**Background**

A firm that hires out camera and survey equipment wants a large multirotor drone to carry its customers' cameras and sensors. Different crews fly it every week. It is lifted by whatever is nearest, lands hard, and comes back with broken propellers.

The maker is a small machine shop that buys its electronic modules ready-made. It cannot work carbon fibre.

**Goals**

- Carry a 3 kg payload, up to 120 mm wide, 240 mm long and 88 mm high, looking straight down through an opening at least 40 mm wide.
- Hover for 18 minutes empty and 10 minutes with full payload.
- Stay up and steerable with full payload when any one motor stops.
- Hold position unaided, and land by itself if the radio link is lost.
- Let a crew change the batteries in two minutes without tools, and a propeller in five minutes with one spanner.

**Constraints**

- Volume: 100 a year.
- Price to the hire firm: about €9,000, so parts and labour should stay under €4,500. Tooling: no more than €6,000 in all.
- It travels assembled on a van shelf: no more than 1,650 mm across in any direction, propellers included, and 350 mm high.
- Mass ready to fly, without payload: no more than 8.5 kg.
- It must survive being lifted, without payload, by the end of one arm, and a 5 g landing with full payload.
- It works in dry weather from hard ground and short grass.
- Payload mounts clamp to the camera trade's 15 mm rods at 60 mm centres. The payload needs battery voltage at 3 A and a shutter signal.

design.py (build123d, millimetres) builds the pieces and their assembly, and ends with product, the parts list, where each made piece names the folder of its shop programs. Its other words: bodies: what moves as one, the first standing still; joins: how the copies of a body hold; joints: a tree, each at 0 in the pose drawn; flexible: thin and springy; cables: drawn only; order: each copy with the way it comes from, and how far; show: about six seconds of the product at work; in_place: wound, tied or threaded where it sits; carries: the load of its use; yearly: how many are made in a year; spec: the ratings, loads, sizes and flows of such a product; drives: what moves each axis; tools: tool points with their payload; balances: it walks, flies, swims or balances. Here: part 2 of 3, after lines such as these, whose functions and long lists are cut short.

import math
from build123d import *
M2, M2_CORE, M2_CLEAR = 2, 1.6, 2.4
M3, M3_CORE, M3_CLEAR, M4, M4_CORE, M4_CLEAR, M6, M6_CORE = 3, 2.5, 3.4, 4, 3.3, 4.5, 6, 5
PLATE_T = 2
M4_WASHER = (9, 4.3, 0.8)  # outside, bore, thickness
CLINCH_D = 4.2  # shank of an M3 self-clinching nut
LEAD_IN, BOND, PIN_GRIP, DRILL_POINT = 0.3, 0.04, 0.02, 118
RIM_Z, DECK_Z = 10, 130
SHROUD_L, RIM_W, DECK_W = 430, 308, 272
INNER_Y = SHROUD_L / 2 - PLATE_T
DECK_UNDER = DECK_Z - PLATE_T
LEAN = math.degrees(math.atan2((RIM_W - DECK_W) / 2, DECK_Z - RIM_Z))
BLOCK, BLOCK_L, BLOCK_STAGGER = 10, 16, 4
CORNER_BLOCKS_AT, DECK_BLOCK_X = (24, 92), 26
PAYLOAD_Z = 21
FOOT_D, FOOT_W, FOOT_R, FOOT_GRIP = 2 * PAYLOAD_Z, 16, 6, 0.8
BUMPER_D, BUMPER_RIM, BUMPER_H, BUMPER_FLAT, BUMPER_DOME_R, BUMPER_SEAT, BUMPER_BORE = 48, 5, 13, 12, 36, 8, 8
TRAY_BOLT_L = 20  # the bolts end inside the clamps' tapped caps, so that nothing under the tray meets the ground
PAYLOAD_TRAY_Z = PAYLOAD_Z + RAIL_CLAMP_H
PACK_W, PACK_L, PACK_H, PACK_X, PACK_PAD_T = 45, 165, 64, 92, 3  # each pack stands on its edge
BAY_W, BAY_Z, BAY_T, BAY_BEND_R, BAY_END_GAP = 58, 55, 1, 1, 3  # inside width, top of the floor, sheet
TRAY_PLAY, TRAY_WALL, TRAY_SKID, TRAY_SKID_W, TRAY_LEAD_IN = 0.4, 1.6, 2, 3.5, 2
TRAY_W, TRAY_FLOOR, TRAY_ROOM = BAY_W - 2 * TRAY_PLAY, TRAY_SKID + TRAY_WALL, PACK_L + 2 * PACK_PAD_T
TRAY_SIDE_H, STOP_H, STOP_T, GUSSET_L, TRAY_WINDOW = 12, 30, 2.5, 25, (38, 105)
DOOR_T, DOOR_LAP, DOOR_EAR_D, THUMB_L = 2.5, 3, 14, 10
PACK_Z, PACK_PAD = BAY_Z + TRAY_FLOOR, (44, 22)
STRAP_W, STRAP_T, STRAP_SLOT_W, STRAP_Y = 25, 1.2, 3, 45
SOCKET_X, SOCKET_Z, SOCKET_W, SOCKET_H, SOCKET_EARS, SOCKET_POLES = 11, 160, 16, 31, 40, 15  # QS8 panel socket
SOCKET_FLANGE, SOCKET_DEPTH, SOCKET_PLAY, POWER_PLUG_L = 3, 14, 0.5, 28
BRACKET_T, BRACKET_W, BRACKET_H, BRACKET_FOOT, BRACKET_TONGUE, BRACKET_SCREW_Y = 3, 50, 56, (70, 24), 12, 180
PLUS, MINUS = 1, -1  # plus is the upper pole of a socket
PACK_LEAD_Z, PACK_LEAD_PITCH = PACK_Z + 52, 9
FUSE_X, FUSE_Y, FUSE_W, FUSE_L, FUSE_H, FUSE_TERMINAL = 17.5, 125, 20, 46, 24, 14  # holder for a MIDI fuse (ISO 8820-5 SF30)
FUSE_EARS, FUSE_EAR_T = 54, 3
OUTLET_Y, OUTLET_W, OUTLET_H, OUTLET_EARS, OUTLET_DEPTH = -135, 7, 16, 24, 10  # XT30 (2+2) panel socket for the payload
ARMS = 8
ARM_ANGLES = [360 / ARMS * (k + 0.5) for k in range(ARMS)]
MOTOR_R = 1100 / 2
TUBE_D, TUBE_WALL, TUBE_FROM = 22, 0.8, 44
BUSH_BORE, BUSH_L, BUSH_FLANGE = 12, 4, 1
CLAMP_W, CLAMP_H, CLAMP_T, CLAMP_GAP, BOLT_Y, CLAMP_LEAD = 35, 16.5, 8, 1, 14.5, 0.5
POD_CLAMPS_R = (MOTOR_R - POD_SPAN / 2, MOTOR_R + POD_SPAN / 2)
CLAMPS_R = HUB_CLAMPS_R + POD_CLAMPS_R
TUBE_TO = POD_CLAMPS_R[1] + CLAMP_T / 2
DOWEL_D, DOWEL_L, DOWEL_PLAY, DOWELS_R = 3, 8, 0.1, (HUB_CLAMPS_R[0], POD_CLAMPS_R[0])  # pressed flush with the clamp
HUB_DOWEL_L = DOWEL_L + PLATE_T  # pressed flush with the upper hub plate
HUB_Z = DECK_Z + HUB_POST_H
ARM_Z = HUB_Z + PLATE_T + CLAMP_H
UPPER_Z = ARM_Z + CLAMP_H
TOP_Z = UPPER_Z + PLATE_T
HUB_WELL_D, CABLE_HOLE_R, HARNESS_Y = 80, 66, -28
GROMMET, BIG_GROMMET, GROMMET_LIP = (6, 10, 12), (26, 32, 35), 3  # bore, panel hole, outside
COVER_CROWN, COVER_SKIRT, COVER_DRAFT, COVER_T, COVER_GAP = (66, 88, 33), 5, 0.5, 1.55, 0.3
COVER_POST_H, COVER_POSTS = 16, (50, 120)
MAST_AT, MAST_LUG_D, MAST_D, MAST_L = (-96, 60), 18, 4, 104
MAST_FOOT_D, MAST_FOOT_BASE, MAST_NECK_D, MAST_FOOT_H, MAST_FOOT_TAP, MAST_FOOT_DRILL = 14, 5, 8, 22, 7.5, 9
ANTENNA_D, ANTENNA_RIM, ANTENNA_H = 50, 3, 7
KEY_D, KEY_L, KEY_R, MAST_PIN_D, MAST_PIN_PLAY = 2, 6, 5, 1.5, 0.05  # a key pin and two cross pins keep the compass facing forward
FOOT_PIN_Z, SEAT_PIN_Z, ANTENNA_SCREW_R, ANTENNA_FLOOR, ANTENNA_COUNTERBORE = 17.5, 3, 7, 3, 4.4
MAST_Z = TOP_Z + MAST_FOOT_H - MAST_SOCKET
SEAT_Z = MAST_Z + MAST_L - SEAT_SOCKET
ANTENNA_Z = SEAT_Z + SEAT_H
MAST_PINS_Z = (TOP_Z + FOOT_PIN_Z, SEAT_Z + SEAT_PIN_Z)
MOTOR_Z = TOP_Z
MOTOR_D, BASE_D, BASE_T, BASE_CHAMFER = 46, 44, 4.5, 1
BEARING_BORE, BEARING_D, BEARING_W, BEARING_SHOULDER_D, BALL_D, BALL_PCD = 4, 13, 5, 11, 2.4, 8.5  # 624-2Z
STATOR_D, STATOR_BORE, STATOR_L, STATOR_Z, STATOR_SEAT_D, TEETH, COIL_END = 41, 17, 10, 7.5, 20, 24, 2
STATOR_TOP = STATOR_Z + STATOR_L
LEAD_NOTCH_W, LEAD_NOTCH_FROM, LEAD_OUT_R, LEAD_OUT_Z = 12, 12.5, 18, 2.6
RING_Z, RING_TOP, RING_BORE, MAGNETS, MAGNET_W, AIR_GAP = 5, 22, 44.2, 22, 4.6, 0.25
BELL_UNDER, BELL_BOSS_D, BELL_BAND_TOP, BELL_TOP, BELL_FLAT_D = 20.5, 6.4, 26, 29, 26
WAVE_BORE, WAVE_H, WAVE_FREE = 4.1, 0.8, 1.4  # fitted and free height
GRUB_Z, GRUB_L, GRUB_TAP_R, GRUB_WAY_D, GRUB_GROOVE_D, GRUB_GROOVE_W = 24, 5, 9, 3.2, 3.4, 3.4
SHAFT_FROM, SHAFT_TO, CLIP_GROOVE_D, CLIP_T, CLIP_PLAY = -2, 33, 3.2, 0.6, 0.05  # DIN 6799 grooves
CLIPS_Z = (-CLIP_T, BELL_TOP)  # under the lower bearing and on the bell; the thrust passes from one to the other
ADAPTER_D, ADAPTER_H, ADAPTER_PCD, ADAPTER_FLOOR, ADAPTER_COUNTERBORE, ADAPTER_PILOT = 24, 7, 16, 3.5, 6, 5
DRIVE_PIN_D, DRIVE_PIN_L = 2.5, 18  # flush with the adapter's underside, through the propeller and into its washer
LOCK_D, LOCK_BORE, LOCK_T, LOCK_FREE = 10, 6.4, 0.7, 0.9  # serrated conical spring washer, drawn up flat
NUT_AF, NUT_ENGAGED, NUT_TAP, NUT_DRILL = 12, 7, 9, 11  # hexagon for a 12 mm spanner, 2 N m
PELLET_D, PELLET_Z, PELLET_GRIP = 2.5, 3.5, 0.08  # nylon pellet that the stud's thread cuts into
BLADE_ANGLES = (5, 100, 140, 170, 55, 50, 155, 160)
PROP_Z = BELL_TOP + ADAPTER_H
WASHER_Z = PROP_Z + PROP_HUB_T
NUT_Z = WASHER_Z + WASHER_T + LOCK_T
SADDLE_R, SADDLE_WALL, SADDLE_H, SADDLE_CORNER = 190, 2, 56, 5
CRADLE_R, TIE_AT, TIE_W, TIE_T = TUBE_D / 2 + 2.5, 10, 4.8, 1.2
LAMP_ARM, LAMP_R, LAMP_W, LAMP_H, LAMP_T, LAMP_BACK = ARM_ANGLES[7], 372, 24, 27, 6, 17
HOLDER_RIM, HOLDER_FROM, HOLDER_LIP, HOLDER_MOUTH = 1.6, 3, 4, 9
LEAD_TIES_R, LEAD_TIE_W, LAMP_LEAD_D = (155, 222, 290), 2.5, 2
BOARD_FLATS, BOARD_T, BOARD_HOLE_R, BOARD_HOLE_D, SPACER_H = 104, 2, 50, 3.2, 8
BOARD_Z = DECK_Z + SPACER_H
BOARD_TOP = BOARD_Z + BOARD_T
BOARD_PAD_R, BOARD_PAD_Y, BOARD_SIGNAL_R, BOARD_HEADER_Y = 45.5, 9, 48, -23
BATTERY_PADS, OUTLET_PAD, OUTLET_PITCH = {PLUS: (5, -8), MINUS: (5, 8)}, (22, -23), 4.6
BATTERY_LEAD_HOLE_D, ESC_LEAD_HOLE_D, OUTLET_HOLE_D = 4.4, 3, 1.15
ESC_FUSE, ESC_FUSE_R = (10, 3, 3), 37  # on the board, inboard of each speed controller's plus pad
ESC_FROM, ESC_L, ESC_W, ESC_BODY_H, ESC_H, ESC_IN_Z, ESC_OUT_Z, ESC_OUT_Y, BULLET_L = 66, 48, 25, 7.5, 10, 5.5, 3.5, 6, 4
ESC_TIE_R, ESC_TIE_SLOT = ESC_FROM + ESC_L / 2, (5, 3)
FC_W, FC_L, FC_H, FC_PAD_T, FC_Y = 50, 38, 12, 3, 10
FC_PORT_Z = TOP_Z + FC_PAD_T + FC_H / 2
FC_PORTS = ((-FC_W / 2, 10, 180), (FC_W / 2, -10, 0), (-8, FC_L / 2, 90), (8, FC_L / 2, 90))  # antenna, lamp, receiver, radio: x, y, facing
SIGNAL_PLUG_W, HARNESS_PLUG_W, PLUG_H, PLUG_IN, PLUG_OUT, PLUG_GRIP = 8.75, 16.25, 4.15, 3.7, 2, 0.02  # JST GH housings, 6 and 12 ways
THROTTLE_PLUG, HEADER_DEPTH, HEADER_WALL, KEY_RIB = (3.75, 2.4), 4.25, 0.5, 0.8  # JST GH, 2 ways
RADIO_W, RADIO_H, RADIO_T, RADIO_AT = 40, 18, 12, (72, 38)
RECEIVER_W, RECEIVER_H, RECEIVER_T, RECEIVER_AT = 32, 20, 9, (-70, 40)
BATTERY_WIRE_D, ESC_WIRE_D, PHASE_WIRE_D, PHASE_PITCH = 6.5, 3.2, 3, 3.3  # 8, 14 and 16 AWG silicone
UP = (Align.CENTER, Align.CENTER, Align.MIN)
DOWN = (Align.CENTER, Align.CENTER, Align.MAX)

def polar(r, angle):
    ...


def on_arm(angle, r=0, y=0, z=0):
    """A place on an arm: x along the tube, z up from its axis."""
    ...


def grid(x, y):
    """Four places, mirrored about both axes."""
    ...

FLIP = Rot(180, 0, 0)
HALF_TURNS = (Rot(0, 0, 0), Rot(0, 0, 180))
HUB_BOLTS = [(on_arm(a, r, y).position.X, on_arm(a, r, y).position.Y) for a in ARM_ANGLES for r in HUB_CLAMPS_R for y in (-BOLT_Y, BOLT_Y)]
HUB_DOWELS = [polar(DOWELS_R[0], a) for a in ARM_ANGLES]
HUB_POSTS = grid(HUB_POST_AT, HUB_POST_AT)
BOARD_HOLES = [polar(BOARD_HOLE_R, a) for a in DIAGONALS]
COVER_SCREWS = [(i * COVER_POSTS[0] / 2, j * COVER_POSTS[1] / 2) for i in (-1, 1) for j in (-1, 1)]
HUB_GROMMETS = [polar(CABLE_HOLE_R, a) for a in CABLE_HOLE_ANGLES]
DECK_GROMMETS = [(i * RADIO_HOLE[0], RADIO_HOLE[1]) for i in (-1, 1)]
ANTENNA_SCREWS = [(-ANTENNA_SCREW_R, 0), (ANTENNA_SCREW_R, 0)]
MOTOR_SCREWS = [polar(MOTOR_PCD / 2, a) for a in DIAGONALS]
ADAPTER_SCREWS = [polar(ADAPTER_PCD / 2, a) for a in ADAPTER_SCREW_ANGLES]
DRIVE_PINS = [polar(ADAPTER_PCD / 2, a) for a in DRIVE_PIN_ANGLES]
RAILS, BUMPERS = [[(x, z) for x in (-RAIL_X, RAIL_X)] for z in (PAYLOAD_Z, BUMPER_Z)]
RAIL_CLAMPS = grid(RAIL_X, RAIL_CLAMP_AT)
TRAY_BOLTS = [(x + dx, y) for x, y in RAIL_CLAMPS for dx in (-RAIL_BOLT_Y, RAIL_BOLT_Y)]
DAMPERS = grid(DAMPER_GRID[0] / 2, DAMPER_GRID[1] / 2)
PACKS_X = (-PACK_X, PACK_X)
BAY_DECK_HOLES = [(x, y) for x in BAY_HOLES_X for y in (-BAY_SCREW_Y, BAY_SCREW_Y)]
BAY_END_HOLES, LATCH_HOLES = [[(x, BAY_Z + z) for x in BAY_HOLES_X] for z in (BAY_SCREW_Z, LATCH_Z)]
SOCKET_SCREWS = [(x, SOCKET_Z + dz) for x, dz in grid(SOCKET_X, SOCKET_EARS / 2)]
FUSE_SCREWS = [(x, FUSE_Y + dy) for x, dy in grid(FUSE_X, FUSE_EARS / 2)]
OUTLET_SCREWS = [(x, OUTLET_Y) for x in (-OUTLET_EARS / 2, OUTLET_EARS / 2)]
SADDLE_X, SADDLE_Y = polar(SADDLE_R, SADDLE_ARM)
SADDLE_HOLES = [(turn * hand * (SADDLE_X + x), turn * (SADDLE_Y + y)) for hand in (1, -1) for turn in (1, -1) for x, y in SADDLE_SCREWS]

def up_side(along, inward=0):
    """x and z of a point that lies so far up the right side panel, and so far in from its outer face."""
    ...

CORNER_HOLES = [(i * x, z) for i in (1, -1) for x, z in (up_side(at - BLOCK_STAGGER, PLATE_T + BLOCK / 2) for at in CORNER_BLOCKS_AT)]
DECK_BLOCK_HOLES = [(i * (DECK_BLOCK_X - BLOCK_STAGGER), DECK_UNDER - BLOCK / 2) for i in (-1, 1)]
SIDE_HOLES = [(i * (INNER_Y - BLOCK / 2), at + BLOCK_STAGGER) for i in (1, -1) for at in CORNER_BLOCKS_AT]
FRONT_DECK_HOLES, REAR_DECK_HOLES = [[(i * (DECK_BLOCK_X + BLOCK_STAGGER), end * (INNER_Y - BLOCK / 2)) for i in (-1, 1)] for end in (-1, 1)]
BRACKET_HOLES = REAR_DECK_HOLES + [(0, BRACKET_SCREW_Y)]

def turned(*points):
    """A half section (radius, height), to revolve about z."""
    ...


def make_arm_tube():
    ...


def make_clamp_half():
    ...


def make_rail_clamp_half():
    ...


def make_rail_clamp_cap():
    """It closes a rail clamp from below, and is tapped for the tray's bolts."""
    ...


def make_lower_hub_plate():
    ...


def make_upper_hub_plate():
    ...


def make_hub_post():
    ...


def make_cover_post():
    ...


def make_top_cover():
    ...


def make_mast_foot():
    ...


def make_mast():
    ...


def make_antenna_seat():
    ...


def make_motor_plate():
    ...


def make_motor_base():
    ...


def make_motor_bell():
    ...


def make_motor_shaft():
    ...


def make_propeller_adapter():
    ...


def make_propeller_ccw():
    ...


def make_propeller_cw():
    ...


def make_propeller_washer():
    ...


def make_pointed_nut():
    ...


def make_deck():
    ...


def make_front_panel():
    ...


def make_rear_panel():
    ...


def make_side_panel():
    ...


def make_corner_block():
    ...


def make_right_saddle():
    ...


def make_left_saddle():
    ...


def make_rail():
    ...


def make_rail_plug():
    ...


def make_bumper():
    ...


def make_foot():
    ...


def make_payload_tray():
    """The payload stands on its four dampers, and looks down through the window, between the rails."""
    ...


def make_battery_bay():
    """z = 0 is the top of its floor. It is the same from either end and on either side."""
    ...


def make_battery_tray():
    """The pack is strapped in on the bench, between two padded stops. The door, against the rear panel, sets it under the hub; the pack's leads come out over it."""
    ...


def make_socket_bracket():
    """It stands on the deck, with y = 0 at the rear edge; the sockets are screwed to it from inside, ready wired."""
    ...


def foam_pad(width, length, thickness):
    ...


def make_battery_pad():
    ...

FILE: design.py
def make_controller_pad():
    return foam_pad(FC_W - 2, FC_L - 2, FC_PAD_T)


def make_lamp_holder():
    """x runs along the tube; the lamp faces -y."""
    width, height = LAMP_W + 2 * HOLDER_RIM, LAMP_H + 2 * HOLDER_RIM
    with BuildPart() as holder:
        with BuildSketch(Plane.XZ.offset(HOLDER_FROM)):
            RectangleRounded(width, height, 3)
        extrude(amount=LAMP_BACK + HOLDER_LIP - HOLDER_FROM)
        with BuildSketch(Plane.XZ.offset(LAMP_BACK)):
            RectangleRounded(LAMP_W + 0.5, LAMP_H + 0.5, 1.7)
            with Locations((-width / 2, 0)):
                Rectangle(2 * HOLDER_RIM + 2, 2 * LAMP_LEAD_D)
        extrude(amount=HOLDER_LIP, mode=Mode.SUBTRACT)
        with BuildSketch(Plane.YZ):
            Circle(TUBE_D / 2)
        extrude(amount=width, both=True, mode=Mode.SUBTRACT)
        with BuildSketch(Plane.YZ):  # the tie's way
            Circle(CRADLE_R + 2 * TIE_T)
            Rectangle(2 * HOLDER_MOUTH, 2 * height)
            Circle(CRADLE_R + 0.05, mode=Mode.SUBTRACT)
        extrude(amount=TIE_W / 2 + 0.6, both=True, mode=Mode.SUBTRACT)
    return holder.part


def make_distribution_board():
    with BuildPart() as board:
        with BuildSketch():
            RegularPolygon(BOARD_FLATS / 2, ARMS, major_radius=False)
            for x, y in BATTERY_PADS.values():
                with Locations((0, y)):
                    SlotCenterToCenter(2 * x, BATTERY_LEAD_HOLE_D, mode=Mode.SUBTRACT)
        extrude(amount=BOARD_T)
        with Locations(*BOARD_HOLES):
            Hole(BOARD_HOLE_D / 2)
        with PolarLocations(BOARD_PAD_R, ARMS, ARM_ANGLES[0]), GridLocations(0, 2 * BOARD_PAD_Y, 1, 2):
            Hole(ESC_LEAD_HOLE_D / 2)
        with Locations(OUTLET_PAD), GridLocations(OUTLET_PITCH, 0, 3, 1):
            Hole(OUTLET_HOLE_D / 2)
    return board.part


# ---------------------------------------------------------------- bought parts
def make_cap_screw(d, length):
    head_d, key = {2: (3.8, 1.5), 3: (5.5, 2.5), 4: (7, 3)}[d]
    with BuildPart() as screw:
        Cylinder(head_d / 2, d, align=UP)
        chamfer(screw.edges().sort_by(Axis.Z)[-1], d / 10)
        Cylinder(d / 2, length, align=DOWN)
        with BuildSketch(Plane.XY.offset(d)):
            RegularPolygon(key / 2, 6, major_radius=False)
        extrude(amount=-d / 2, mode=Mode.SUBTRACT)
    return screw.part


def make_button_screw(d, length):
    head_d, head_h, key = {3: (5.7, 1.65, 2), 4: (7.6, 2.2, 2.5)}[d]
    with BuildPart() as screw:
        with BuildSketch(Plane.XZ):
            with BuildLine():
                Polyline((0.45 * d, head_h), (0, head_h), (0, -length), (d / 2, -length), (d / 2, 0), (head_d / 2, 0), (head_d / 2, d / 12))
                RadiusArc((head_d / 2, d / 12), (0.45 * d, head_h), -d)
            make_face()
        revolve(axis=Axis.Z)
        with BuildSketch(Plane.XY.offset(head_h)):
            RegularPolygon(key / 2, 6, major_radius=False)
        extrude(amount=-0.6 * head_h, mode=Mode.SUBTRACT)
    return screw.part


def make_tapping_screw(length):
    with BuildPart() as screw:
        Cylinder(2.8, 2.2, align=UP)
        fillet(screw.edges().sort_by(Axis.Z)[-1], 1)
        Cylinder(1.45, length, align=DOWN)
    return screw.part


def make_grub_screw():
    with BuildPart() as screw:
        Cylinder(M3 / 2, GRUB_L, align=DOWN)
        with BuildSketch():
            RegularPolygon(0.75, 6, major_radius=False)
        extrude(amount=-2, mode=Mode.SUBTRACT)
    return screw.part


def make_thumb_screw(length):
    """DIN 464, M3."""
    with BuildPart() as screw:
        revolve(turned((0, -length), (M3 / 2, -length), (M3 / 2, 0), (3, 0), (3, 5), (5.7, 5), (6, 5.3), (6, 7.2), (5.7, 7.5), (0, 7.5)), Axis.Z)
    return screw.part


def make_lock_nut(d):
    flats, hexagon, height = {3: (5.5, 2.4, 4), 4: (7, 3.2, 5)}[d]
    with BuildPart() as nut:
        with BuildSketch():
            RegularPolygon(flats / 2, 6, major_radius=False)
        extrude(amount=hexagon)
        Cylinder(flats / 2 - 0.15, height, align=UP)
        Hole(d / 2)
    return nut.part


def make_clinch_nut():
    with BuildPart() as nut:
        Cylinder(3.15, 1.5, align=UP)
        Cylinder(CLINCH_D / 2, 0.9, align=DOWN)
        Hole(M3 / 2)
    return nut.part


def make_washer(d, bore, height):
    """A plain washer, or a spring washer at its fitted height."""
    with BuildPart() as washer:
        Cylinder(d / 2, height, align=UP)
        Hole(bore / 2)
    return washer.part


def make_locking_pellet():
    with BuildPart() as pellet:
        Cylinder((PELLET_D + PELLET_GRIP) / 2, (NUT_AF - M6) / 2, align=UP)
    return pellet.part


def make_dowel(d, length):
    with BuildPart() as pin:
        Cylinder(d / 2, length, align=UP)
        chamfer(pin.edges().filter_by(GeomType.CIRCLE), d / 10)
    return pin.part


def make_circlip():
    with BuildPart() as clip:
        with BuildSketch():
            Circle(3.5)
            Circle(CLIP_GROOVE_D / 2, mode=Mode.SUBTRACT)
            Rectangle(7, 2.7, align=(Align.MIN, Align.CENTER), mode=Mode.SUBTRACT)
        extrude(amount=CLIP_T)
    return clip.part


def make_inner_ring():
    with BuildPart() as ring:
        Cylinder(3.45, BEARING_W, align=UP)
        Hole(BEARING_BORE / 2)
        with Locations((0, 0, BEARING_W / 2)):
            Torus(BALL_PCD / 2, BALL_D / 2 + 0.01, mode=Mode.SUBTRACT)
    return ring.part


def make_outer_ring():
    """With its shields and its row of balls, which runs in the inner ring's groove."""
    r, w = BEARING_D / 2, BEARING_W
    with BuildPart() as ring:
        revolve(turned((5.3, 0), (r, 0), (r, w), (5.3, w), (5.3, w - 0.3), (3.5, w - 0.3), (3.5, 0.3), (5.3, 0.3)), Axis.Z)
        with Locations((0, 0, w / 2)):
            Torus(BALL_PCD / 2, BALL_D / 2)
    return ring.part


def make_stator():
    """Laminated core with a coil on each tooth, and the sleeved splice of the three leads."""
    with BuildPart() as stator:
        with BuildSketch(Plane.XY.offset(STATOR_Z)):
            Circle(11.5)
            with PolarLocations(15.5, TEETH):
                Rectangle(9, 1.6)
            with PolarLocations(STATOR_D / 2 - 0.6, TEETH):
                Rectangle(1, 4)
            Circle(STATOR_BORE / 2, mode=Mode.SUBTRACT)
        extrude(amount=STATOR_L)
        with Locations((0, 0, STATOR_Z + STATOR_L / 2)), PolarLocations(15.7, TEETH):
            Box(6.4, 2.9, STATOR_L + 2 * COIL_END)
        with Locations((LEAD_OUT_R, 0, 0.8)):
            Box(4, LEAD_NOTCH_W - 1.5, STATOR_Z - COIL_END, align=(Align.MAX, Align.CENTER, Align.MIN))
    return stator.part


def make_magnet_ring():
    with BuildPart() as ring:
        with BuildSketch(Plane.XY.offset(RING_Z)):
            Circle(MOTOR_D / 2)
            Circle(RING_BORE / 2, mode=Mode.SUBTRACT)
        extrude(amount=RING_TOP - RING_Z)
        with Locations((0, 0, STATOR_Z + STATOR_L / 2)), PolarLocations(STATOR_D / 2 + AIR_GAP, MAGNETS):
            Box(1.5, MAGNET_W, STATOR_L + 1, align=(Align.MIN, Align.CENTER, Align.CENTER))
    return ring.part


def make_speed_controller():
    """Sleeved board with a finned heat sink and three 3.5 mm bullet sockets."""
    with BuildPart() as esc:
        Box(ESC_L, ESC_W, ESC_BODY_H, align=(Align.MIN, Align.CENTER, Align.MIN))
        fillet(esc.edges().filter_by(Axis.Z), 2)
        with Locations((ESC_L / 2, 0)), GridLocations(0, 4, 1, 7):
            Box(ESC_L - 16, 1, ESC_H, align=UP)
        with BuildSketch(Plane.YZ.offset(ESC_L)), Locations((0, ESC_OUT_Z)), GridLocations(ESC_OUT_Y, 0, 3, 1):
            Circle(2.5)
        extrude(amount=BULLET_L)
    return esc.part


def plug_section(width, height=PLUG_H):
    """A signal plug's section, with the rib that keys it."""
    with BuildSketch() as section:
        Rectangle(width, height)
        with Locations((0, height / 2)):
            Rectangle(2, 2 * KEY_RIB)
    return section.sketch


def port(x, y, z, facing):
    """The plane of a socket's mouth: its z points out, its y up."""
    return Plane((x, y, z), x_dir=(*polar(1, facing + 90), 0), z_dir=(*polar(1, facing), 0))


def make_signal_plug(width, height=PLUG_H):
    with BuildPart() as plug:
        with BuildSketch(Plane.XY.offset(-PLUG_IN)):
            add(plug_section(width + 2 * PLUG_GRIP, height))
        extrude(amount=PLUG_IN + PLUG_OUT)
    return plug.part


def make_header(width, height=PLUG_H):
    """The socket on the board for a signal plug, with its mouth at z = 0."""
    with BuildPart() as header:
        with Locations((0, KEY_RIB / 2)):
            Box(width + 2, height + KEY_RIB + 2 * HEADER_WALL, HEADER_DEPTH, align=DOWN)
        extrude(plug_section(width, height), -PLUG_IN, mode=Mode.SUBTRACT)
    return header.part


def cased(width, length, height, sockets):
    """A cased unit with keyed sockets (plane, width)."""
    with BuildPart() as case:
        with BuildSketch():
            RectangleRounded(width, length, 2)
        extrude(amount=height)
        chamfer(case.edges().group_by(Axis.Z)[-1], 0.8)
        for mouth, plug_w in sockets:
            with BuildSketch(mouth):
                add(plug_section(plug_w))
            extrude(amount=-PLUG_IN, mode=Mode.SUBTRACT)
    return case.part


def make_flight_controller():
    return cased(FC_W, FC_L, FC_H, [(port(x, y, FC_H / 2, facing), SIGNAL_PLUG_W) for x, y, facing in FC_PORTS] + [(port(0, -FC_L / 2, FC_H / 2, 270), HARNESS_PLUG_W)])


def make_radio():
    return cased(RADIO_W, RADIO_H, RADIO_T, [(Plane.XY.offset(RADIO_T), SIGNAL_PLUG_W)])


def make_receiver():
    return cased(RECEIVER_W, RECEIVER_H, RECEIVER_T, [(Plane.XY.offset(RECEIVER_T), SIGNAL_PLUG_W)])


def make_lamp():
    return cased(LAMP_W, LAMP_H, LAMP_T, [])


def make_antenna():
    with BuildPart() as puck:
        with BuildSketch(Plane.XZ):
            with BuildLine():
                Polyline((0, ANTENNA_H), (0, 0), (ANTENNA_D / 2 - 1, 0), (ANTENNA_D / 2, 1), (ANTENNA_D / 2, ANTENNA_RIM))
                TangentArc((0, ANTENNA_H), (ANTENNA_D / 2, ANTENNA_RIM), tangent=(1, 0))
            make_face()
        revolve(axis=Axis.Z)
        with Locations(*[(x, y, ANTENNA_H) for x, y in ANTENNA_SCREWS]):
            CounterBoreHole(M2_CLEAR / 2, ANTENNA_COUNTERBORE / 2, ANTENNA_H - ANTENNA_FLOOR)
    return puck.part


def make_battery():
    with BuildPart() as pack:
        Box(PACK_W, PACK_L, PACK_H, align=UP)
        fillet(pack.edges().filter_by(Axis.Y), 2)
    return pack.part


def band(width, height, breadth, thickness, corner):
    """A strap or tie drawn tight round a rectangle that stands on z = 0; it is broad along y."""
    with BuildPart() as strap:
        with BuildSketch(Plane.XZ), Locations((0, height / 2)):
            RectangleRounded(width + 2 * thickness, height + 2 * thickness, corner + thickness)
            Rectangle(width, height, mode=Mode.SUBTRACT)
        extrude(amount=breadth / 2, both=True)
    return strap.part


def make_battery_strap():
    return band(PACK_W, TRAY_WALL + PACK_H, STRAP_W, STRAP_T, 0.5)


def make_controller_tie():
    return band(ESC_W, PLATE_T + ESC_H, TIE_W, TIE_T, 0.5)


def make_cradle_tie():
    """A cable tie over the tube (axis x) and under a cradle."""
    def loop(out):
        tube, cradle = TUBE_D / 2 + out, CRADLE_R + 0.05 + out
        y, z = polar(tube, math.degrees(math.acos(tube / cradle)))
        with BuildSketch() as face:
            with BuildLine():
                ThreePointArc((-cradle, 0), (0, -cradle), (cradle, 0))
                Line((cradle, 0), (y, z))
                ThreePointArc((y, z), (0, tube), (-y, z))
                Line((-y, z), (-cradle, 0))
            make_face()
        return face.sketch

    with BuildPart() as tie:
        with BuildSketch(Plane.YZ):
            add(loop(TIE_T))
            with Locations(Rot(0, 0, 50) * Pos(TUBE_D / 2 + 2, 0)):
                Rectangle(3, 4)
            add(loop(0), mode=Mode.SUBTRACT)
        extrude(amount=TIE_W / 2, both=True)
    return tie.part


def make_lead_tie():
    """A cable tie round the tube (axis x) and the lamp's lead under it, with its head and tail."""
    with BuildPart() as tie:
        with BuildSketch(Plane.YZ):
            Circle(TUBE_D / 2 + 1)
            with Locations((0, -(TUBE_D + LAMP_LEAD_D) / 2)):
                Circle(LAMP_LEAD_D / 2 + 1.2)
            with Locations((-TUBE_D / 2 - 1.5, 0)):
                Rectangle(3, 4)
                Rectangle(1, 24, align=(Align.MAX, Align.MAX))
            Circle(TUBE_D / 2, mode=Mode.SUBTRACT)
            with Locations((0, -(TUBE_D + LAMP_LEAD_D) / 2)):
                Circle(LAMP_LEAD_D / 2 + 0.2, mode=Mode.SUBTRACT)
        extrude(amount=LEAD_TIE_W / 2, both=True)
    return tie.part


def make_grommet(bore, hole, outside):
    b, h, r, low, high = bore / 2, hole / 2, outside / 2, -GROMMET_LIP, PLATE_T + GROMMET_LIP
    with BuildPart() as grommet:
        revolve(turned((b, low), (r - 1, low), (r, low + 1), (r, 0), (h, 0), (h, PLATE_T), (r, PLATE_T), (r, high - 1), (r - 1, high), (b, high)), Axis.Z)
    return grommet.part


def make_tube_bush():
    """It keeps the phase leads off the tube's edge, and leads the tube into its clamps; the flange stands on z = 0."""
    bore, plug, r, e = BUSH_BORE / 2, TUBE_D / 2 - TUBE_WALL - BOND, TUBE_D / 2, 2 * LEAD_IN
    with BuildPart() as bush:
        revolve(turned((bore, -BUSH_L), (plug - e, -BUSH_L), (plug, e - BUSH_L), (plug, 0), (r, 0), (r, BUSH_FLANGE - e), (r - e, BUSH_FLANGE),
                       (bore + e, BUSH_FLANGE), (bore, BUSH_FLANGE - e)), Axis.Z)
    return bush.part


def make_fuse_holder():
    """Covered holder with a screw ear at each end."""
    with BuildPart() as holder:
        with BuildSketch():
            RectangleRounded(FUSE_W, FUSE_L, 2)
        extrude(amount=FUSE_H)
        chamfer(holder.edges().group_by(Axis.Z)[-1], 1.5)
        with BuildSketch():
            SlotCenterToCenter(FUSE_EARS, 8, rotation=90)
        extrude(amount=FUSE_EAR_T)
        with GridLocations(0, FUSE_EARS, 1, 2):
            Hole(M3_CLEAR / 2)
    return holder.part


def make_controller_fuse():
    with BuildPart() as fuse:
        Box(*ESC_FUSE, align=UP)
    return fuse.part


def make_spacer():
    with BuildPart() as spacer:
        Cylinder(3.5, SPACER_H, align=UP)
        Hole(BOARD_HOLE_D / 2)
    return spacer.part


def power_section(width, height, inset=0):
    """A power plug's housing, keyed by its two cut corners."""
    with BuildSketch() as section:
        Rectangle(width - 2 * inset, height - 2 * inset)
        chamfer(section.vertices().group_by(Axis.Y)[-1], width / 4)
        fillet(section.vertices().group_by(Axis.Y)[0], 2 - inset)
    return section.sketch


def panel_socket(width, height, ears, depth):
    """The flange stands on z = 0; the contacts lie deep in the housing, out of a finger's reach."""
    with BuildPart() as socket:
        with BuildSketch():
            RectangleRounded(width + 3, ears + 8, 4)
        extrude(amount=SOCKET_FLANGE)
        extrude(power_section(width, height), -depth)
        with BuildSketch(Plane.XY.offset(SOCKET_FLANGE)):
            add(power_section(width, height, 1))
        extrude(amount=-depth + 2, mode=Mode.SUBTRACT)
        with GridLocations(0, ears, 1, 2):
            Hole(M3_CLEAR / 2)
    return socket.part


def make_battery_socket():
    return panel_socket(SOCKET_W, SOCKET_H, SOCKET_EARS, SOCKET_DEPTH)


def make_payload_socket():
    return panel_socket(OUTLET_W, OUTLET_H, OUTLET_EARS, OUTLET_DEPTH)


def make_battery_plug():
    with BuildPart() as plug:
        extrude(power_section(SOCKET_W, SOCKET_H), POWER_PLUG_L)
        extrude(power_section(SOCKET_W, SOCKET_H, 1 - PLUG_GRIP), 2.5 - SOCKET_DEPTH)
    return plug.part


# ---------------------------------------------------------------- places
MOTORS = [Rot(0, 0, a) * Pos(MOTOR_R, 0, MOTOR_Z) for a in ARM_ANGLES]
ROTORS = [Pos(*polar(MOTOR_R, a), MOTOR_Z) * Rot(0, 0, blade) for a, blade in zip(ARM_ANGLES, BLADE_ANGLES)]
BEARINGS_Z = (0, STATOR_TOP - BEARING_W)
ACROSS_ARM = (Plane.YZ.location * Rot(0, 0, 180), Plane.YZ.location)  # lower and upper half
ACROSS_RAIL = (Plane.XZ.location * Rot(0, 0, 180), Plane.XZ.location)
FRONT, REAR = [turn * Plane.XZ.offset(INNER_Y).location for turn in HALF_TURNS]  # an end panel's inner face; z points out
RIGHT = Pos(up_side(0, PLATE_T)[0], 0, up_side(0, PLATE_T)[1]) * Rot(0, -LEAN, 0) * Plane.YZ.location  # a side panel's inner face
SIDES = [turn * RIGHT for turn in HALF_TURNS]
RECEIVER_PLACE, RADIO_PLACE = [Pos(x, INNER_Y, z) * Plane.XZ.location for x, z in (RECEIVER_AT, RADIO_AT)]
SOCKET_FACE = Pos(0, PLATE_T - BRACKET_T, 0) * REAR  # the inner face of the socket bracket
THROTTLE_MOUTH_R, THROTTLE_Z = BOARD_SIGNAL_R + 2.5, BOARD_TOP + HEADER_WALL + THROTTLE_PLUG[1] / 2
THROTTLES = [port(*polar(THROTTLE_MOUTH_R, a), THROTTLE_Z, a).location for a in ARM_ANGLES]
HARNESS_PLACE = Pos(0, BOARD_HEADER_Y, BOARD_TOP + HEADER_DEPTH)
LAMP_PLACE = on_arm(LAMP_ARM, LAMP_R)
SADDLE_ARMS = (6, 2, 5, 1)  # the two right-hand saddles, then the two left-hand ones

if __name__ == "__main__":
    clamp_half, rail_clamp_half, arm_tube, block = make_clamp_half(), make_rail_clamp_half(), make_arm_tube(), make_corner_block()
    hub_post, cover_post, motor_plate = make_hub_post(), make_cover_post(), make_motor_plate()
    base, bell, shaft, stator, magnet_ring = make_motor_base(), make_motor_bell(), make_motor_shaft(), make_stator(), make_magnet_ring()
    adapter, washer, pointed_nut, pellet = make_propeller_adapter(), make_propeller_washer(), make_pointed_nut(), make_locking_pellet()
    propeller_ccw, propeller_cw = make_propeller_ccw(), make_propeller_cw()
    side_panel, right_saddle, left_saddle = make_side_panel(), make_right_saddle(), make_left_saddle()
    rail, rail_plug, bumper, foot = make_rail(), make_rail_plug(), make_bumper(), make_foot()
    rail_clamp_cap, tray_bolt = make_rail_clamp_cap(), make_button_screw(M3, TRAY_BOLT_L)
    bay, battery_tray, battery_pad = make_battery_bay(), make_battery_tray(), make_battery_pad()
    inner_ring, outer_ring, circlip, grub_screw = make_inner_ring(), make_outer_ring(), make_circlip(), make_grub_screw()
    dowel, hub_dowel, drive_pin, mast_pin = make_dowel(DOWEL_D, DOWEL_L), make_dowel(DOWEL_D, HUB_DOWEL_L), make_dowel(DRIVE_PIN_D, DRIVE_PIN_L), make_dowel(MAST_PIN_D, MAST_NECK_D)
    lock_nut, bumper_nut, clinch_nut, spacer = make_lock_nut(M3), make_lock_nut(M4), make_clinch_nut(), make_spacer()
    lock_washer, wave_washer, bumper_washer = make_washer(LOCK_D, LOCK_BORE, LOCK_T), make_washer(BELL_BOSS_D, WAVE_BORE, WAVE_H), make_washer(*M4_WASHER)
    button = {length: make_button_screw(M3, length) for length in (6, 8, 10, 12, 20)}
    clamp_bolt, adapter_screw, bumper_screw, antenna_screw = make_cap_screw(M3, 40), make_cap_screw(M3, 8), make_cap_screw(M4, 20), make_cap_screw(M2, 6)
    rail_screw, saddle_screw, thumb_screw = make_button_screw(M4, 12), make_tapping_screw(13), make_thumb_screw(THUMB_L)
    speed_controller, controller_tie, cradle_tie, lead_tie = make_speed_controller(), make_controller_tie(), make_cradle_tie(), make_lead_tie()
    battery, strap, socket, battery_plug = make_battery(), make_battery_strap(), make_battery_socket(), make_battery_plug()
    tube_bush, fuse_holder, grommet = make_tube_bush(), make_fuse_holder(), make_grommet(*GROMMET)
    signal_plug, harness_plug = make_signal_plug(SIGNAL_PLUG_W), make_signal_plug(HARNESS_PLUG_W)
    throttle_plug, throttle_socket, controller_fuse = make_signal_plug(*THROTTLE_PLUG), make_header(*THROTTLE_PLUG), make_controller_fuse()

    assembly = Compound(children=[
        Pos(0, 0, HUB_Z) * make_lower_hub_plate(),  # Lower hub plate-1
        Pos(0, 0, UPPER_Z) * make_upper_hub_plate(),  # Upper hub plate-1
        *[on_arm(a, TUBE_FROM) * arm_tube for a in ARM_ANGLES],  # Arm tube
        *[on_arm(a, r) * Rot(0, turn, 0) * tube_bush for a in ARM_ANGLES for r, turn in ((TUBE_FROM, -90), (TUBE_TO, 90))],  # Tube bush
        *[on_arm(a, r) * half * clamp_half for a in ARM_ANGLES for r in CLAMPS_R for half in ACROSS_ARM],  # Clamp half
        *[on_arm(a, DOWELS_R[1], 0, CLAMP_H - DOWEL_L) * dowel for a in ARM_ANGLES],  # Dowel
        *[Pos(x, y, TOP_Z - HUB_DOWEL_L) * hub_dowel for x, y in HUB_DOWELS],  # Hub dowel
        *[Pos(x, y, TOP_Z) * clamp_bolt for x, y in HUB_BOLTS],  # Hub bolt
        *[Pos(x, y, HUB_Z) * FLIP * clinch_nut for x, y in HUB_BOLTS],  # Hub nut
        *[Pos(x, y, DECK_Z) * hub_post for x, y in HUB_POSTS],  # Hub post
        *[Pos(x, y, HUB_Z + PLATE_T) * button[8] for x, y in HUB_POSTS],  # Post screw
        *[Pos(x, y, DECK_UNDER - BAY_T) * FLIP * button[8] for x, y in HUB_POSTS],  # Post screw
        *[Pos(x, y, UPPER_Z) * FLIP * button[8] for x, y in COVER_SCREWS + [MAST_AT]],  # Post screw
        *[Pos(x, y, TOP_Z) * cover_post for x, y in COVER_SCREWS],  # Cover post
        Pos(0, 0, TOP_Z) * make_top_cover(),  # Top cover-1
        *[Pos(x, y, TOP_Z + COVER_POST_H + COVER_T) * button[8] for x, y in COVER_SCREWS],  # Cover screw
        *[Pos(x, y, UPPER_Z) * grommet for x, y in HUB_GROMMETS],  # Grommet
        *[Pos(x, y, DECK_UNDER) * grommet for x, y in DECK_GROMMETS],  # Grommet
        Pos(0, HARNESS_Y, UPPER_Z) * make_grommet(*BIG_GROMMET),  # Large grommet-1
        Pos(*MAST_AT, TOP_Z) * make_mast_foot(),  # Mast foot-1
        Pos(MAST_AT[0] + KEY_R, MAST_AT[1], UPPER_Z) * make_dowel(KEY_D, KEY_L),  # Key pin-1
        Pos(*MAST_AT, MAST_Z) * make_mast(),  # Mast-1
        *[Pos(MAST_AT[0] - MAST_NECK_D / 2, MAST_AT[1], z) * Rot(0, 90, 0) * mast_pin for z in MAST_PINS_Z],  # Mast pin
        Pos(*MAST_AT, SEAT_Z) * make_antenna_seat(),  # Antenna seat-1
        Pos(*MAST_AT, ANTENNA_Z) * make_antenna(),  # Antenna-1
        *[Pos(*MAST_AT) * Pos(x, y, ANTENNA_Z + ANTENNA_FLOOR) * antenna_screw for x, y in ANTENNA_SCREWS],  # Antenna screw

        *[motor * Pos(0, 0, -PLATE_T) * motor_plate for motor in MOTORS],  # Motor plate
        *[on_arm(a, r, y, CLAMP_H + PLATE_T) * clamp_bolt for a in ARM_ANGLES for r in POD_CLAMPS_R for y in (-BOLT_Y, BOLT_Y)],  # Pod bolt
        *[on_arm(a, r, y, -CLAMP_H) * FLIP * lock_nut for a in ARM_ANGLES for r in POD_CLAMPS_R for y in (-BOLT_Y, BOLT_Y)],  # Pod nut
        *[motor * base for motor in MOTORS],  # Motor base
        *[motor * Pos(x, y, -PLATE_T) * FLIP * button[6] for motor in MOTORS for x, y in MOTOR_SCREWS],  # Motor screw
        *[motor * stator for motor in MOTORS],  # Stator
        *[motor * Pos(0, 0, z) * outer_ring for motor in MOTORS for z in BEARINGS_Z],  # Bearing outer ring
        *[rotor * Pos(0, 0, z) * inner_ring for rotor in ROTORS for z in BEARINGS_Z],  # Bearing inner ring
        *[rotor * shaft for rotor in ROTORS],  # Motor shaft
        *[rotor * Pos(0, 0, z) * circlip for rotor in ROTORS for z in CLIPS_Z],  # Circlip
        *[rotor * Pos(0, 0, STATOR_TOP) * wave_washer for rotor in ROTORS],  # Wave washer
        *[rotor * bell for rotor in ROTORS],  # Motor bell
        *[rotor * magnet_ring for rotor in ROTORS],  # Magnet ring
        *[rotor * Pos(GRUB_GROOVE_D / 2 + GRUB_L, 0, GRUB_Z) * Rot(0, 90, 0) * grub_screw for rotor in ROTORS],  # Grub screw
        *[rotor * Pos(0, 0, BELL_TOP) * adapter for rotor in ROTORS],  # Propeller adapter

        *[rotor * Pos(x, y, BELL_TOP + ADAPTER_FLOOR) * adapter_screw for rotor in ROTORS for x, y in ADAPTER_SCREWS],  # Adapter screw
        *[rotor * Pos(x, y, BELL_TOP) * drive_pin for rotor in ROTORS for x, y in DRIVE_PINS],  # Drive pin
        *[rotor * Pos(0, 0, PROP_Z) * propeller_ccw for rotor in ROTORS[0::2]],  # Propeller CCW
        *[rotor * Pos(0, 0, PROP_Z) * propeller_cw for rotor in ROTORS[1::2]],  # Propeller CW
        *[rotor * Pos(0, 0, WASHER_Z) * washer for rotor in ROTORS],  # Propeller washer
        *[rotor * Pos(0, 0, NUT_Z - LOCK_T) * lock_washer for rotor in ROTORS],  # Lock washer
        *[rotor * Pos(0, 0, NUT_Z) * pointed_nut for rotor in ROTORS],  # Pointed nut
        *[rotor * Pos(0, M6 / 2, NUT_Z + PELLET_Z) * Rot(-90, 0, 0) * pellet for rotor in ROTORS],  # Locking pellet

        Pos(0, 0, DECK_UNDER) * make_deck(),  # Deck-1
        FRONT * make_front_panel(),  # Front panel-1
        REAR * make_rear_panel(),  # Rear panel-1
        *[side * side_panel for side in SIDES],  # Side panel
        *[end * Pos(i * DECK_BLOCK_X, DECK_UNDER - BLOCK / 2, -BLOCK / 2) * Rot(0, i * 90, 0) * Rot(0, 0, 90) * block for end in (FRONT, REAR) for i in (-1, 1)],  # Corner block
        *[side * Pos(x, v - BLOCK_STAGGER, -BLOCK / 2) * Rot(-90, 0, 0) * Rot(0, 0, 90) * block for side in SIDES for x, v in SIDE_HOLES],  # Corner block
        *[Pos(x, y, DECK_Z) * button[8] for x, y in FRONT_DECK_HOLES],  # Deck screw
        *[side * Pos(x, v, PLATE_T) * button[8] for side in SIDES for x, v in SIDE_HOLES],  # Side screw
        *[end * Pos(x, z, PLATE_T) * button[8] for end in (FRONT, REAR) for x, z in CORNER_HOLES + DECK_BLOCK_HOLES],  # End screw
        *[turn * Pos(SADDLE_X, SADDLE_Y, DECK_Z) * right_saddle for turn in HALF_TURNS],  # Right saddle
        *[turn * Pos(-SADDLE_X, SADDLE_Y, DECK_Z) * left_saddle for turn in HALF_TURNS],  # Left saddle
        *[Pos(x, y, DECK_UNDER) * FLIP * saddle_screw for x, y in SADDLE_HOLES],  # Saddle screw
        *[on_arm(ARM_ANGLES[k], SADDLE_R + TIE_AT) * cradle_tie for k in SADDLE_ARMS],  # Cradle tie
        LAMP_PLACE * Rot(-90, 0, 0) * cradle_tie,  # Cradle tie-5
        *[FRONT * Pos(x, z, PLATE_T) * bumper for x, z in BUMPERS],  # Bumper
        *[FRONT * Pos(x, z, PLATE_T + BUMPER_SEAT) * bumper_screw for x, z in BUMPERS],  # Bumper screw
        *[FRONT * Pos(x, z) * FLIP * bumper_washer for x, z in BUMPERS],  # Bumper washer
        *[FRONT * Pos(x, z, -M4_WASHER[2]) * FLIP * bumper_nut for x, z in BUMPERS],  # Bumper nut

        *[Pos(x, 0, z) * Plane.XZ.location * rail for x, z in RAILS],  # Rail
        *[Pos(x, 0, z) * end * FLIP * rail_plug for x, z in RAILS for end in (FRONT, REAR)],  # Rail plug
        *[end * Pos(x, z, PLATE_T) * rail_screw for end in (FRONT, REAR) for x, z in RAILS],  # Rail screw
        *[REAR * Pos(-x, z, -FOOT_W / 2) * foot for x, z in RAILS],  # Foot
        *[Pos(x, y, PAYLOAD_Z) * ACROSS_RAIL[0] * rail_clamp_cap for x, y in RAIL_CLAMPS],  # Rail clamp cap
        *[Pos(x, y, PAYLOAD_Z) * ACROSS_RAIL[1] * rail_clamp_half for x, y in RAIL_CLAMPS],  # Rail clamp half
        Pos(0, 0, PAYLOAD_TRAY_Z) * make_payload_tray(),  # Payload tray-1
        *[Pos(x, y, PAYLOAD_TRAY_Z) * grommet for x, y in DAMPERS],  # Damper
        *[Pos(x, y, PAYLOAD_TRAY_Z + PLATE_T) * tray_bolt for x, y in TRAY_BOLTS],  # Tray bolt

        *[Pos(x, 0, BAY_Z) * bay for x in PACKS_X],  # Battery bay
        *[Pos(x, y, DECK_UNDER - BAY_T) * FLIP * clinch_nut for x, y in BAY_DECK_HOLES],  # Bay nut
        *[FRONT * Pos(x, z, -BAY_T) * FLIP * clinch_nut for x, z in BAY_END_HOLES],  # Bay nut
        *[REAR * Pos(-x, z, -BAY_T) * FLIP * clinch_nut for x, z in BAY_END_HOLES + LATCH_HOLES],  # Bay nut
        *[Pos(x, y, DECK_Z) * button[6] for x, y in BAY_DECK_HOLES],  # Bay screw
        *[end * Pos(x, z, PLATE_T) * button[6] for end in (FRONT, REAR) for x, z in BAY_END_HOLES],  # Bay screw
        *[Pos(x, 0, BAY_Z) * battery_tray for x in PACKS_X],  # Battery tray
        *[REAR * Pos(x, z, PLATE_T + DOOR_T) * thumb_screw for x, z in LATCH_HOLES],  # Thumb screw
        *[Pos(x, 0, BAY_Z + (TRAY_FLOOR + STOP_H) / 2) * turn * Plane.XZ.offset(PACK_L / 2).location * battery_pad for x in PACKS_X for turn in HALF_TURNS],  # Battery pad
        *[Pos(x, 0, PACK_Z) * battery for x in PACKS_X],  # Battery
        *[Pos(x, y, BAY_Z + TRAY_SKID) * strap for x, y in grid(PACK_X, STRAP_Y)],  # Battery strap
        *[Pos(x, FUSE_Y, DECK_Z) * fuse_holder for x in (-FUSE_X, FUSE_X)],  # Fuse holder
        *[Pos(x, y, DECK_UNDER) * FLIP * button[10] for x, y in FUSE_SCREWS],  # Holder screw
        *[Pos(x, y, DECK_Z + FUSE_EAR_T) * lock_nut for x, y in FUSE_SCREWS],  # Holder nut
        Pos(0, SHROUD_L / 2, DECK_Z) * make_socket_bracket(),  # Socket bracket-1
        *[Pos(x, y, DECK_Z + BRACKET_T) * button[12] for x, y in BRACKET_HOLES],  # Bracket screw
        Pos(0, BRACKET_SCREW_Y, DECK_UNDER) * FLIP * lock_nut,  # Bracket nut-1
        *[SOCKET_FACE * Pos(x, SOCKET_Z, -SOCKET_FLANGE) * socket for x in (-SOCKET_X, SOCKET_X)],  # Battery socket
        *[SOCKET_FACE * Pos(x, SOCKET_Z) * battery_plug for x in (-SOCKET_X, SOCKET_X)],  # Battery plug
        Pos(0, OUTLET_Y, DECK_UNDER) * FLIP * Rot(0, 0, 90) * make_payload_socket(),  # Payload socket-1
        *[SOCKET_FACE * Pos(x, z, BRACKET_T) * button[12] for x, z in SOCKET_SCREWS],  # Socket screw
        *[Pos(x, y, DECK_UNDER - SOCKET_FLANGE) * FLIP * button[12] for x, y in OUTLET_SCREWS],  # Socket screw
        *[SOCKET_FACE * Pos(x, z, -SOCKET_FLANGE) * FLIP * lock_nut for x, z in SOCKET_SCREWS],  # Socket nut
        *[Pos(x, y, DECK_Z) * lock_nut for x, y in OUTLET_SCREWS],  # Socket nut

        Pos(0, 0, BOARD_Z) * make_distribution_board(),  # Distribution board-1
        *[Pos(x, y, DECK_Z) * spacer for x, y in BOARD_HOLES],  # Board spacer
        *[Pos(x, y, DECK_UNDER) * FLIP * button[20] for x, y in BOARD_HOLES],  # Board screw
        *[Pos(x, y, BOARD_TOP) * lock_nut for x, y in BOARD_HOLES],  # Board nut
        *[Rot(0, 0, a) * Pos(ESC_FUSE_R, BOARD_PAD_Y, BOARD_TOP) * controller_fuse for a in ARM_ANGLES],  # Controller fuse
        *[mouth * throttle_socket for mouth in THROTTLES],  # Throttle socket
        *[mouth * throttle_plug for mouth in THROTTLES],  # Throttle plug
        HARNESS_PLACE * make_header(HARNESS_PLUG_W),  # Harness socket-1
        *[Rot(0, 0, a) * Pos(ESC_FROM, 0, DECK_Z) * speed_controller for a in ARM_ANGLES],  # Speed controller
        *[Rot(0, 0, a) * Pos(ESC_TIE_R, 0, DECK_UNDER) * Rot(0, 0, 90) * controller_tie for a in ARM_ANGLES],  # Controller tie
        Pos(0, FC_Y, TOP_Z) * make_controller_pad(),  # Controller pad-1
        Pos(0, FC_Y, TOP_Z + FC_PAD_T) * make_flight_controller(),  # Flight controller-1
        RADIO_PLACE * make_radio(),  # Telemetry radio-1
        RECEIVER_PLACE * make_receiver(),  # Receiver-1
        *[port(x, FC_Y + y, FC_PORT_Z, facing).location * signal_plug for x, y, facing in FC_PORTS],  # Signal plug
        RADIO_PLACE * Pos(0, 0, RADIO_T) * signal_plug,  # Signal plug-5
        RECEIVER_PLACE * Pos(0, 0, RECEIVER_T) * signal_plug,  # Signal plug-6
        port(0, FC_Y - FC_L / 2, FC_PORT_Z, 270).location * harness_plug,  # Harness plug-1
        HARNESS_PLACE * harness_plug,  # Harness plug-2
        LAMP_PLACE * make_lamp_holder(),  # Lamp holder-1
        LAMP_PLACE * Plane.XZ.offset(LAMP_BACK).location * make_lamp(),  # Status lamp-1
        *[on_arm(LAMP_ARM, r) * lead_tie for r in LEAD_TIES_R],  # Lead tie
    ])


# ---------------------------------------------------------------- product
def copies(name, first, last=None, step=1):
    """Names of copies: the first so many, or from first to last."""
    return [f"{name}-{n}" for n in (range(1, first + 1) if last is None else range(first, last + 1, step))]


def of_arm(name, k, each=1):
    """The copies of a piece on arm k."""
    return copies(name, each * k + 1, each * (k + 1))


def halves_at(stations, upper):
    """The lower or upper clamp halves at those stations of all arms."""
    return [of_arm("Clamp half", k, 2 * len(CLAMPS_R))[2 * s + upper] for k in range(ARMS) for s in stations]


def propeller_of(k):
    return f"Propeller {'CW' if k % 2 else 'CCW'}-{k // 2 + 1}"


def put(names, way=None, travel=30):
    return {"put": names, **({"from": [round(v, 5) for v in way], "travel": travel} if way else {})}


def built(name, steps, way, travel=30):
    """A group that is built aside, and then put in."""
    return [{"group": name, "steps": steps}, put([f"@{name}"], way, travel)]


def cable(d, finish, *points, place=Location()):
    """A cable on the frame through (point, direction) pairs, given in a place."""
    turn = Location((0, 0, 0), tuple(place.orientation))
    return {"d": d, "finish": finish, "through": [["frame", [round(v, 2) for v in (place * Pos(*p)).position], [round(v, 3) for v in (turn * Pos(*Vector(*way).normalized())).position]] for p, way in points]}


ABOVE, BELOW, NEAR, FAR = (0, 0, 1), (0, 0, -1), (0, -1, 0), (0, 1, 0)
OUT, IN = (1, 0, 0), (-1, 0, 0)
ROTOR_NAMES = [f"rotor {k + 1}" for k in range(ARMS)]


def phase_lead(angle, n):
    """From the speed controller over its own back, up through the hub's well, along the tube and round its end into the motor."""
    y, out_y, bend = n * PHASE_PITCH, n * ESC_OUT_Y, 3.1 * PHASE_WIRE_D
    bullet, low, under, motor = ESC_FROM + ESC_L + BULLET_L, DECK_Z + ESC_OUT_Z, HUB_Z - 4.5, MOTOR_Z + LEAD_OUT_Z
    well, tip = (ARM_Z - under) / 2, (motor - ARM_Z) / 2
    return cable(PHASE_WIRE_D, "#c0182c plastic", ((bullet, out_y, low), OUT), ((bullet + bend, out_y, low + bend), ABOVE), ((bullet, out_y, low + 2 * bend), IN),
                 ((bullet - 15, y, under), IN), ((TUBE_FROM - 2, y, under), IN), ((TUBE_FROM - 2 - well, y, under + well), ABOVE), ((TUBE_FROM - 2, y, ARM_Z), OUT),
                 ((TUBE_TO + 1, y, ARM_Z), OUT), ((TUBE_TO + 1 + tip, y, ARM_Z + tip), ABOVE), ((TUBE_TO + 1, y, motor), IN), ((MOTOR_R + LEAD_OUT_R, y, motor), IN),
                 place=Rot(0, 0, angle))


def controller_leads(angle):
    """Plus, minus and throttle, from the distribution board to a speed controller."""
    top, inlet = BOARD_TOP, DECK_Z + ESC_IN_Z
    power = [cable(ESC_WIRE_D, finish, ((BOARD_PAD_R, y, top + ESC_WIRE_D / 2), OUT), ((BOARD_FLATS / 2 - 1, y, top + ESC_WIRE_D / 2), OUT), ((ESC_FROM, y, inlet), OUT), place=Rot(0, 0, angle))
             for y, finish in ((BOARD_PAD_Y, "red rubber"), (-BOARD_PAD_Y, "black rubber"))]
    return power + [cable(1.6, "white plastic", ((THROTTLE_MOUTH_R + PLUG_OUT, 0, THROTTLE_Z), OUT), ((ESC_FROM, 0, inlet), OUT), place=Rot(0, 0, angle))]


def battery_leads(side, pole):
    """One pole of one pack: from the pack out of its hatch and round to its plug; from the board, under it and along the deck, to the socket. Plus goes by way of its fuse."""
    finish, d, mouth = "red rubber" if pole == PLUS else "black rubber", BATTERY_WIRE_D, SHROUD_L / 2 - BRACKET_T
    pack_z, pole_z, plug, turn = PACK_LEAD_Z + pole * PACK_LEAD_PITCH / 2, SOCKET_Z + pole * SOCKET_POLES / 2, mouth + POWER_PLUG_L, (PACK_X - SOCKET_X) / 2
    lead = lambda *points: cable(d, finish, *[((side * x, y, z), (side * way[0], *way[1:])) for (x, y, z), way in points])
    outside = lead(((PACK_X, PACK_L / 2, pack_z), FAR), ((PACK_X, plug, pack_z), FAR), ((SOCKET_X + turn, plug + 1.2 * turn, (pack_z + pole_z) / 2), (-2 * turn, 0, pole_z - pack_z)),
                   ((SOCKET_X, plug, pole_z), NEAR))
    pad, socket, lying = (*BATTERY_PADS[pole], BOARD_Z - d / 2), ((SOCKET_X, mouth - SOCKET_FLANGE - SOCKET_DEPTH, pole_z), FAR), DECK_Z + d / 2
    inner, outer = 0.52 * d, 1.56 * d
    if pole == MINUS:
        return [outside, lead((pad, FAR), ((inner, 35, lying), FAR), ((inner, FUSE_Y + FUSE_L / 2, lying), FAR), socket)]
    terminal = lambda end: ((FUSE_X, FUSE_Y + end * FUSE_L / 2, DECK_Z + FUSE_TERMINAL), FAR)
    return [outside, lead((pad, (0.8, 1, 0)), ((outer + 2.5, 12, lying), FAR), ((outer, 45, lying), FAR), ((outer, ESC_FROM, lying), FAR), terminal(-1)), lead(terminal(1), socket)]


def payload_lead():
    """Battery voltage and the shutter signal, from under the board to the socket in the deck."""
    d, top = 4, DECK_UNDER + OUTLET_DEPTH
    bend = 3.1 * d
    return cable(d, "black rubber", ((*OUTLET_PAD, BOARD_Z - d / 2), (-1, -0.8, 0)), ((0, -ESC_FROM, DECK_Z + d / 2), NEAR), ((0, -80, DECK_Z + d / 2), NEAR),
                 ((0, OUTLET_Y + bend, top + bend), NEAR), ((0, OUTLET_Y, top), BELOW))


def radio_lead(start, at, thickness):
    """From the flight controller down through the hub and the deck, and under a battery bay to a unit on the rear panel."""
    side, hole, z = math.copysign(1, at[0]), CABLE_HOLE_R, FC_PORT_Z
    x, (hx, hy) = side * 1.2, DECK_GROMMETS[side > 0]
    return cable(2, "black rubber", (start, FAR), ((x, hole - 9, z), FAR), ((x, hole, TOP_Z), BELOW), ((x, hole, UPPER_Z - 2), BELOW), ((x, hole + 14, ARM_Z), FAR),
                 ((hx - side * 10, hy - 14, ARM_Z - 3), (side, 1.3, -0.5)), ((hx, hy, DECK_Z + 16), BELOW), ((hx, hy, DECK_UNDER - 6), BELOW), ((hx + side * 4, hy + 10, BAY_Z + 10), (side * 0.2, 0.3, -1)),
                 ((at[0] - side * 12, hy + 35, at[1] + 1), (side, 1, -0.2)), ((at[0], INNER_Y - thickness - PLUG_OUT, at[1]), FAR))


def signal_leads():
    (mx, my), (rx, rz), (tx, tz), z = MAST_AT, RECEIVER_AT, RADIO_AT, FC_PORT_Z
    _, antenna_hole, lamp_hole = HUB_GROMMETS
    antenna, lamp, receiver, radio = [(x + polar(PLUG_OUT, facing)[0], FC_Y + y + polar(PLUG_OUT, facing)[1], z) for x, y, facing in FC_PORTS]
    under_tube, lamp_y, aerial_y, harness = -(TUBE_D + LAMP_LEAD_D) / 2, -LAMP_BACK - LAMP_T / 3, INNER_Y - RECEIVER_T / 2, FC_Y - FC_L / 2 - PLUG_OUT
    along_arm = [(tuple(on_arm(LAMP_ARM, *p).position), tuple((Rot(0, 0, LAMP_ARM) * Pos(*way)).position)) for p, way in (
        ((LAMP_R - LAMP_W / 2, lamp_y, 0), IN), ((LAMP_R - 40, -12, -9), (-1, 0.4, -0.3)), ((LEAD_TIES_R[2] + 8, 0, under_tube), IN), ((LEAD_TIES_R[0] - 8, 0, under_tube), IN),
        ((110, -22, -9), (-1, -0.7, 0.2)), ((76, -31, 2), (-1, 0.4, 0.3)))]
    return [
        cable(4, "black rubber", ((0, BOARD_HEADER_Y, BOARD_TOP + HEADER_DEPTH + PLUG_OUT), ABOVE), ((0, BOARD_HEADER_Y + 5, ARM_Z - 5), ABOVE), ((0, harness - 13, z - 13), ABOVE), ((0, harness, z), FAR)),
        cable(2.5, "dark grey plastic", ((mx + 4, my + 13, ANTENNA_Z), BELOW), ((mx + 8, my + 10, ANTENNA_Z - 35), BELOW), ((mx + 2, my + 7, TOP_Z + 38), BELOW), ((mx + 11, my + 9, TOP_Z - 2), BELOW),
              ((mx + 23, my + 3, ARM_Z + 4), (2, -1, 0)), ((antenna_hole[0] - 8, antenna_hole[1] + 7, ARM_Z + 4), (1, -0.8, 0)), ((*antenna_hole, UPPER_Z - 2), ABOVE), ((*antenna_hole, TOP_Z), ABOVE),
              ((antenna_hole[0], antenna_hole[1] - 9, z), NEAR), ((antenna_hole[0], antenna[1] + 16, z), NEAR), (antenna, OUT)),
        cable(LAMP_LEAD_D, "black rubber", *along_arm, ((*lamp_hole, UPPER_Z - 2), ABOVE), ((*lamp_hole, TOP_Z), ABOVE), ((lamp_hole[0], lamp_hole[1] + 9, z), FAR), ((lamp_hole[0], lamp[1] - 16, z), FAR), (lamp, IN)),
        radio_lead(receiver, RECEIVER_AT, RECEIVER_T), radio_lead(radio, RADIO_AT, RADIO_T),
        *[cable(1.1, "grey plastic", ((rx + dx, aerial_y, rz - RECEIVER_H / 2), BELOW), ((rx + dx - 2, aerial_y + 1, RIM_Z), (-0.3, 0.2, -1)), ((rx + dx - 14, aerial_y + 10, 4), way), (tip, way))
          for dx, way, tip in ((8, (-1, 0.5, 0), (-160, 260, 3)), (12, (-0.7, 1, 0), (-125, 300, 1)))],
        # The telemetry radio's quarter-wave whip hangs out under the rim, clear of the metal.
        cable(1.1, "grey plastic", ((tx - 14, aerial_y, tz - RADIO_H / 2), BELOW), ((tx - 15, aerial_y + 1, RIM_Z), (-0.2, 0.3, -1)), ((tx - 24, aerial_y + 12, 4), (-0.8, 1, 0)), ((tx - 58, aerial_y + 48, 2), (-1, 1, 0)))]


def arm_steps(k):
    """Arm k is built on the bench. The pins go into the loose adapter, and the rotor is balanced before it slides into its bearings by hand.
    The pod is built upside down, each clamp half on its two bolts."""
    one = lambda name: of_arm(name, k)
    outer, inner, clips, bushes = [of_arm(name, k, 2) for name in ("Bearing outer ring", "Bearing inner ring", "Circlip", "Tube bush")]
    inner_low, inner_high, outer_low, outer_high = of_arm("Clamp half", k, 2 * len(CLAMPS_R))[4:]
    blade, back = (*polar(1, BLADE_ANGLES[k]), 0), (*polar(-1, BLADE_ANGLES[k]), 0)
    return {"group": f"arm {k + 1}", "steps": [
        put(one("Motor base")), put([outer[0], inner[0]], BELOW, 10), put([outer[1], inner[1]], ABOVE, 10), put(one("Stator"), ABOVE),
        *built(f"bell {k + 1}", [
            put(one("Motor bell")), put(one("Magnet ring"), BELOW, 10),
            *built(f"shaft {k + 1}", [put(one("Motor shaft")), put(clips[1:], back, 8)], ABOVE, 40), put(one("Grub screw"), blade),
            *built(f"adapter {k + 1}", [put(one("Propeller adapter")), put(of_arm("Drive pin", k, 3), ABOVE)], ABOVE), put(of_arm("Adapter screw", k, 3), ABOVE),
            put(one("Wave washer"), BELOW)], ABOVE, 40),
        put(clips[:1], back, 8), put(one("Motor plate"), BELOW, 10), put(of_arm("Motor screw", k, 4), BELOW, 12), put(of_arm("Pod bolt", k, 4), ABOVE, 80),
        *built(f"pinned clamp {k + 1}", [put([inner_high]), put(one("Dowel"), ABOVE)], BELOW, 45), put([outer_high], BELOW, 45),
        *built(f"tube {k + 1}", [put(one("Arm tube")), *[put([bush], (*polar(way, ARM_ANGLES[k]), 0), 8) for bush, way in zip(bushes, (-1, 1))]], BELOW, 40),
        put([inner_low, outer_low], BELOW), put(of_arm("Pod nut", k, 4), BELOW)]}


def bay_nuts(n):
    """The clinch nuts of battery bay n: under its flanges, in its front ears, in its rear ears."""
    return of_arm("Bay nut", n, 4), of_arm("Bay nut", 4 + n, 2), of_arm("Bay nut", 6 + n, 2) + of_arm("Bay nut", 8 + n, 2)


def outward(side):
    return tuple((side * Pos(0, 0, 1)).position - side.position)


FRAME = {"material": "aluminium 6061-T6", "finish": "#17181a anodised aluminium"}
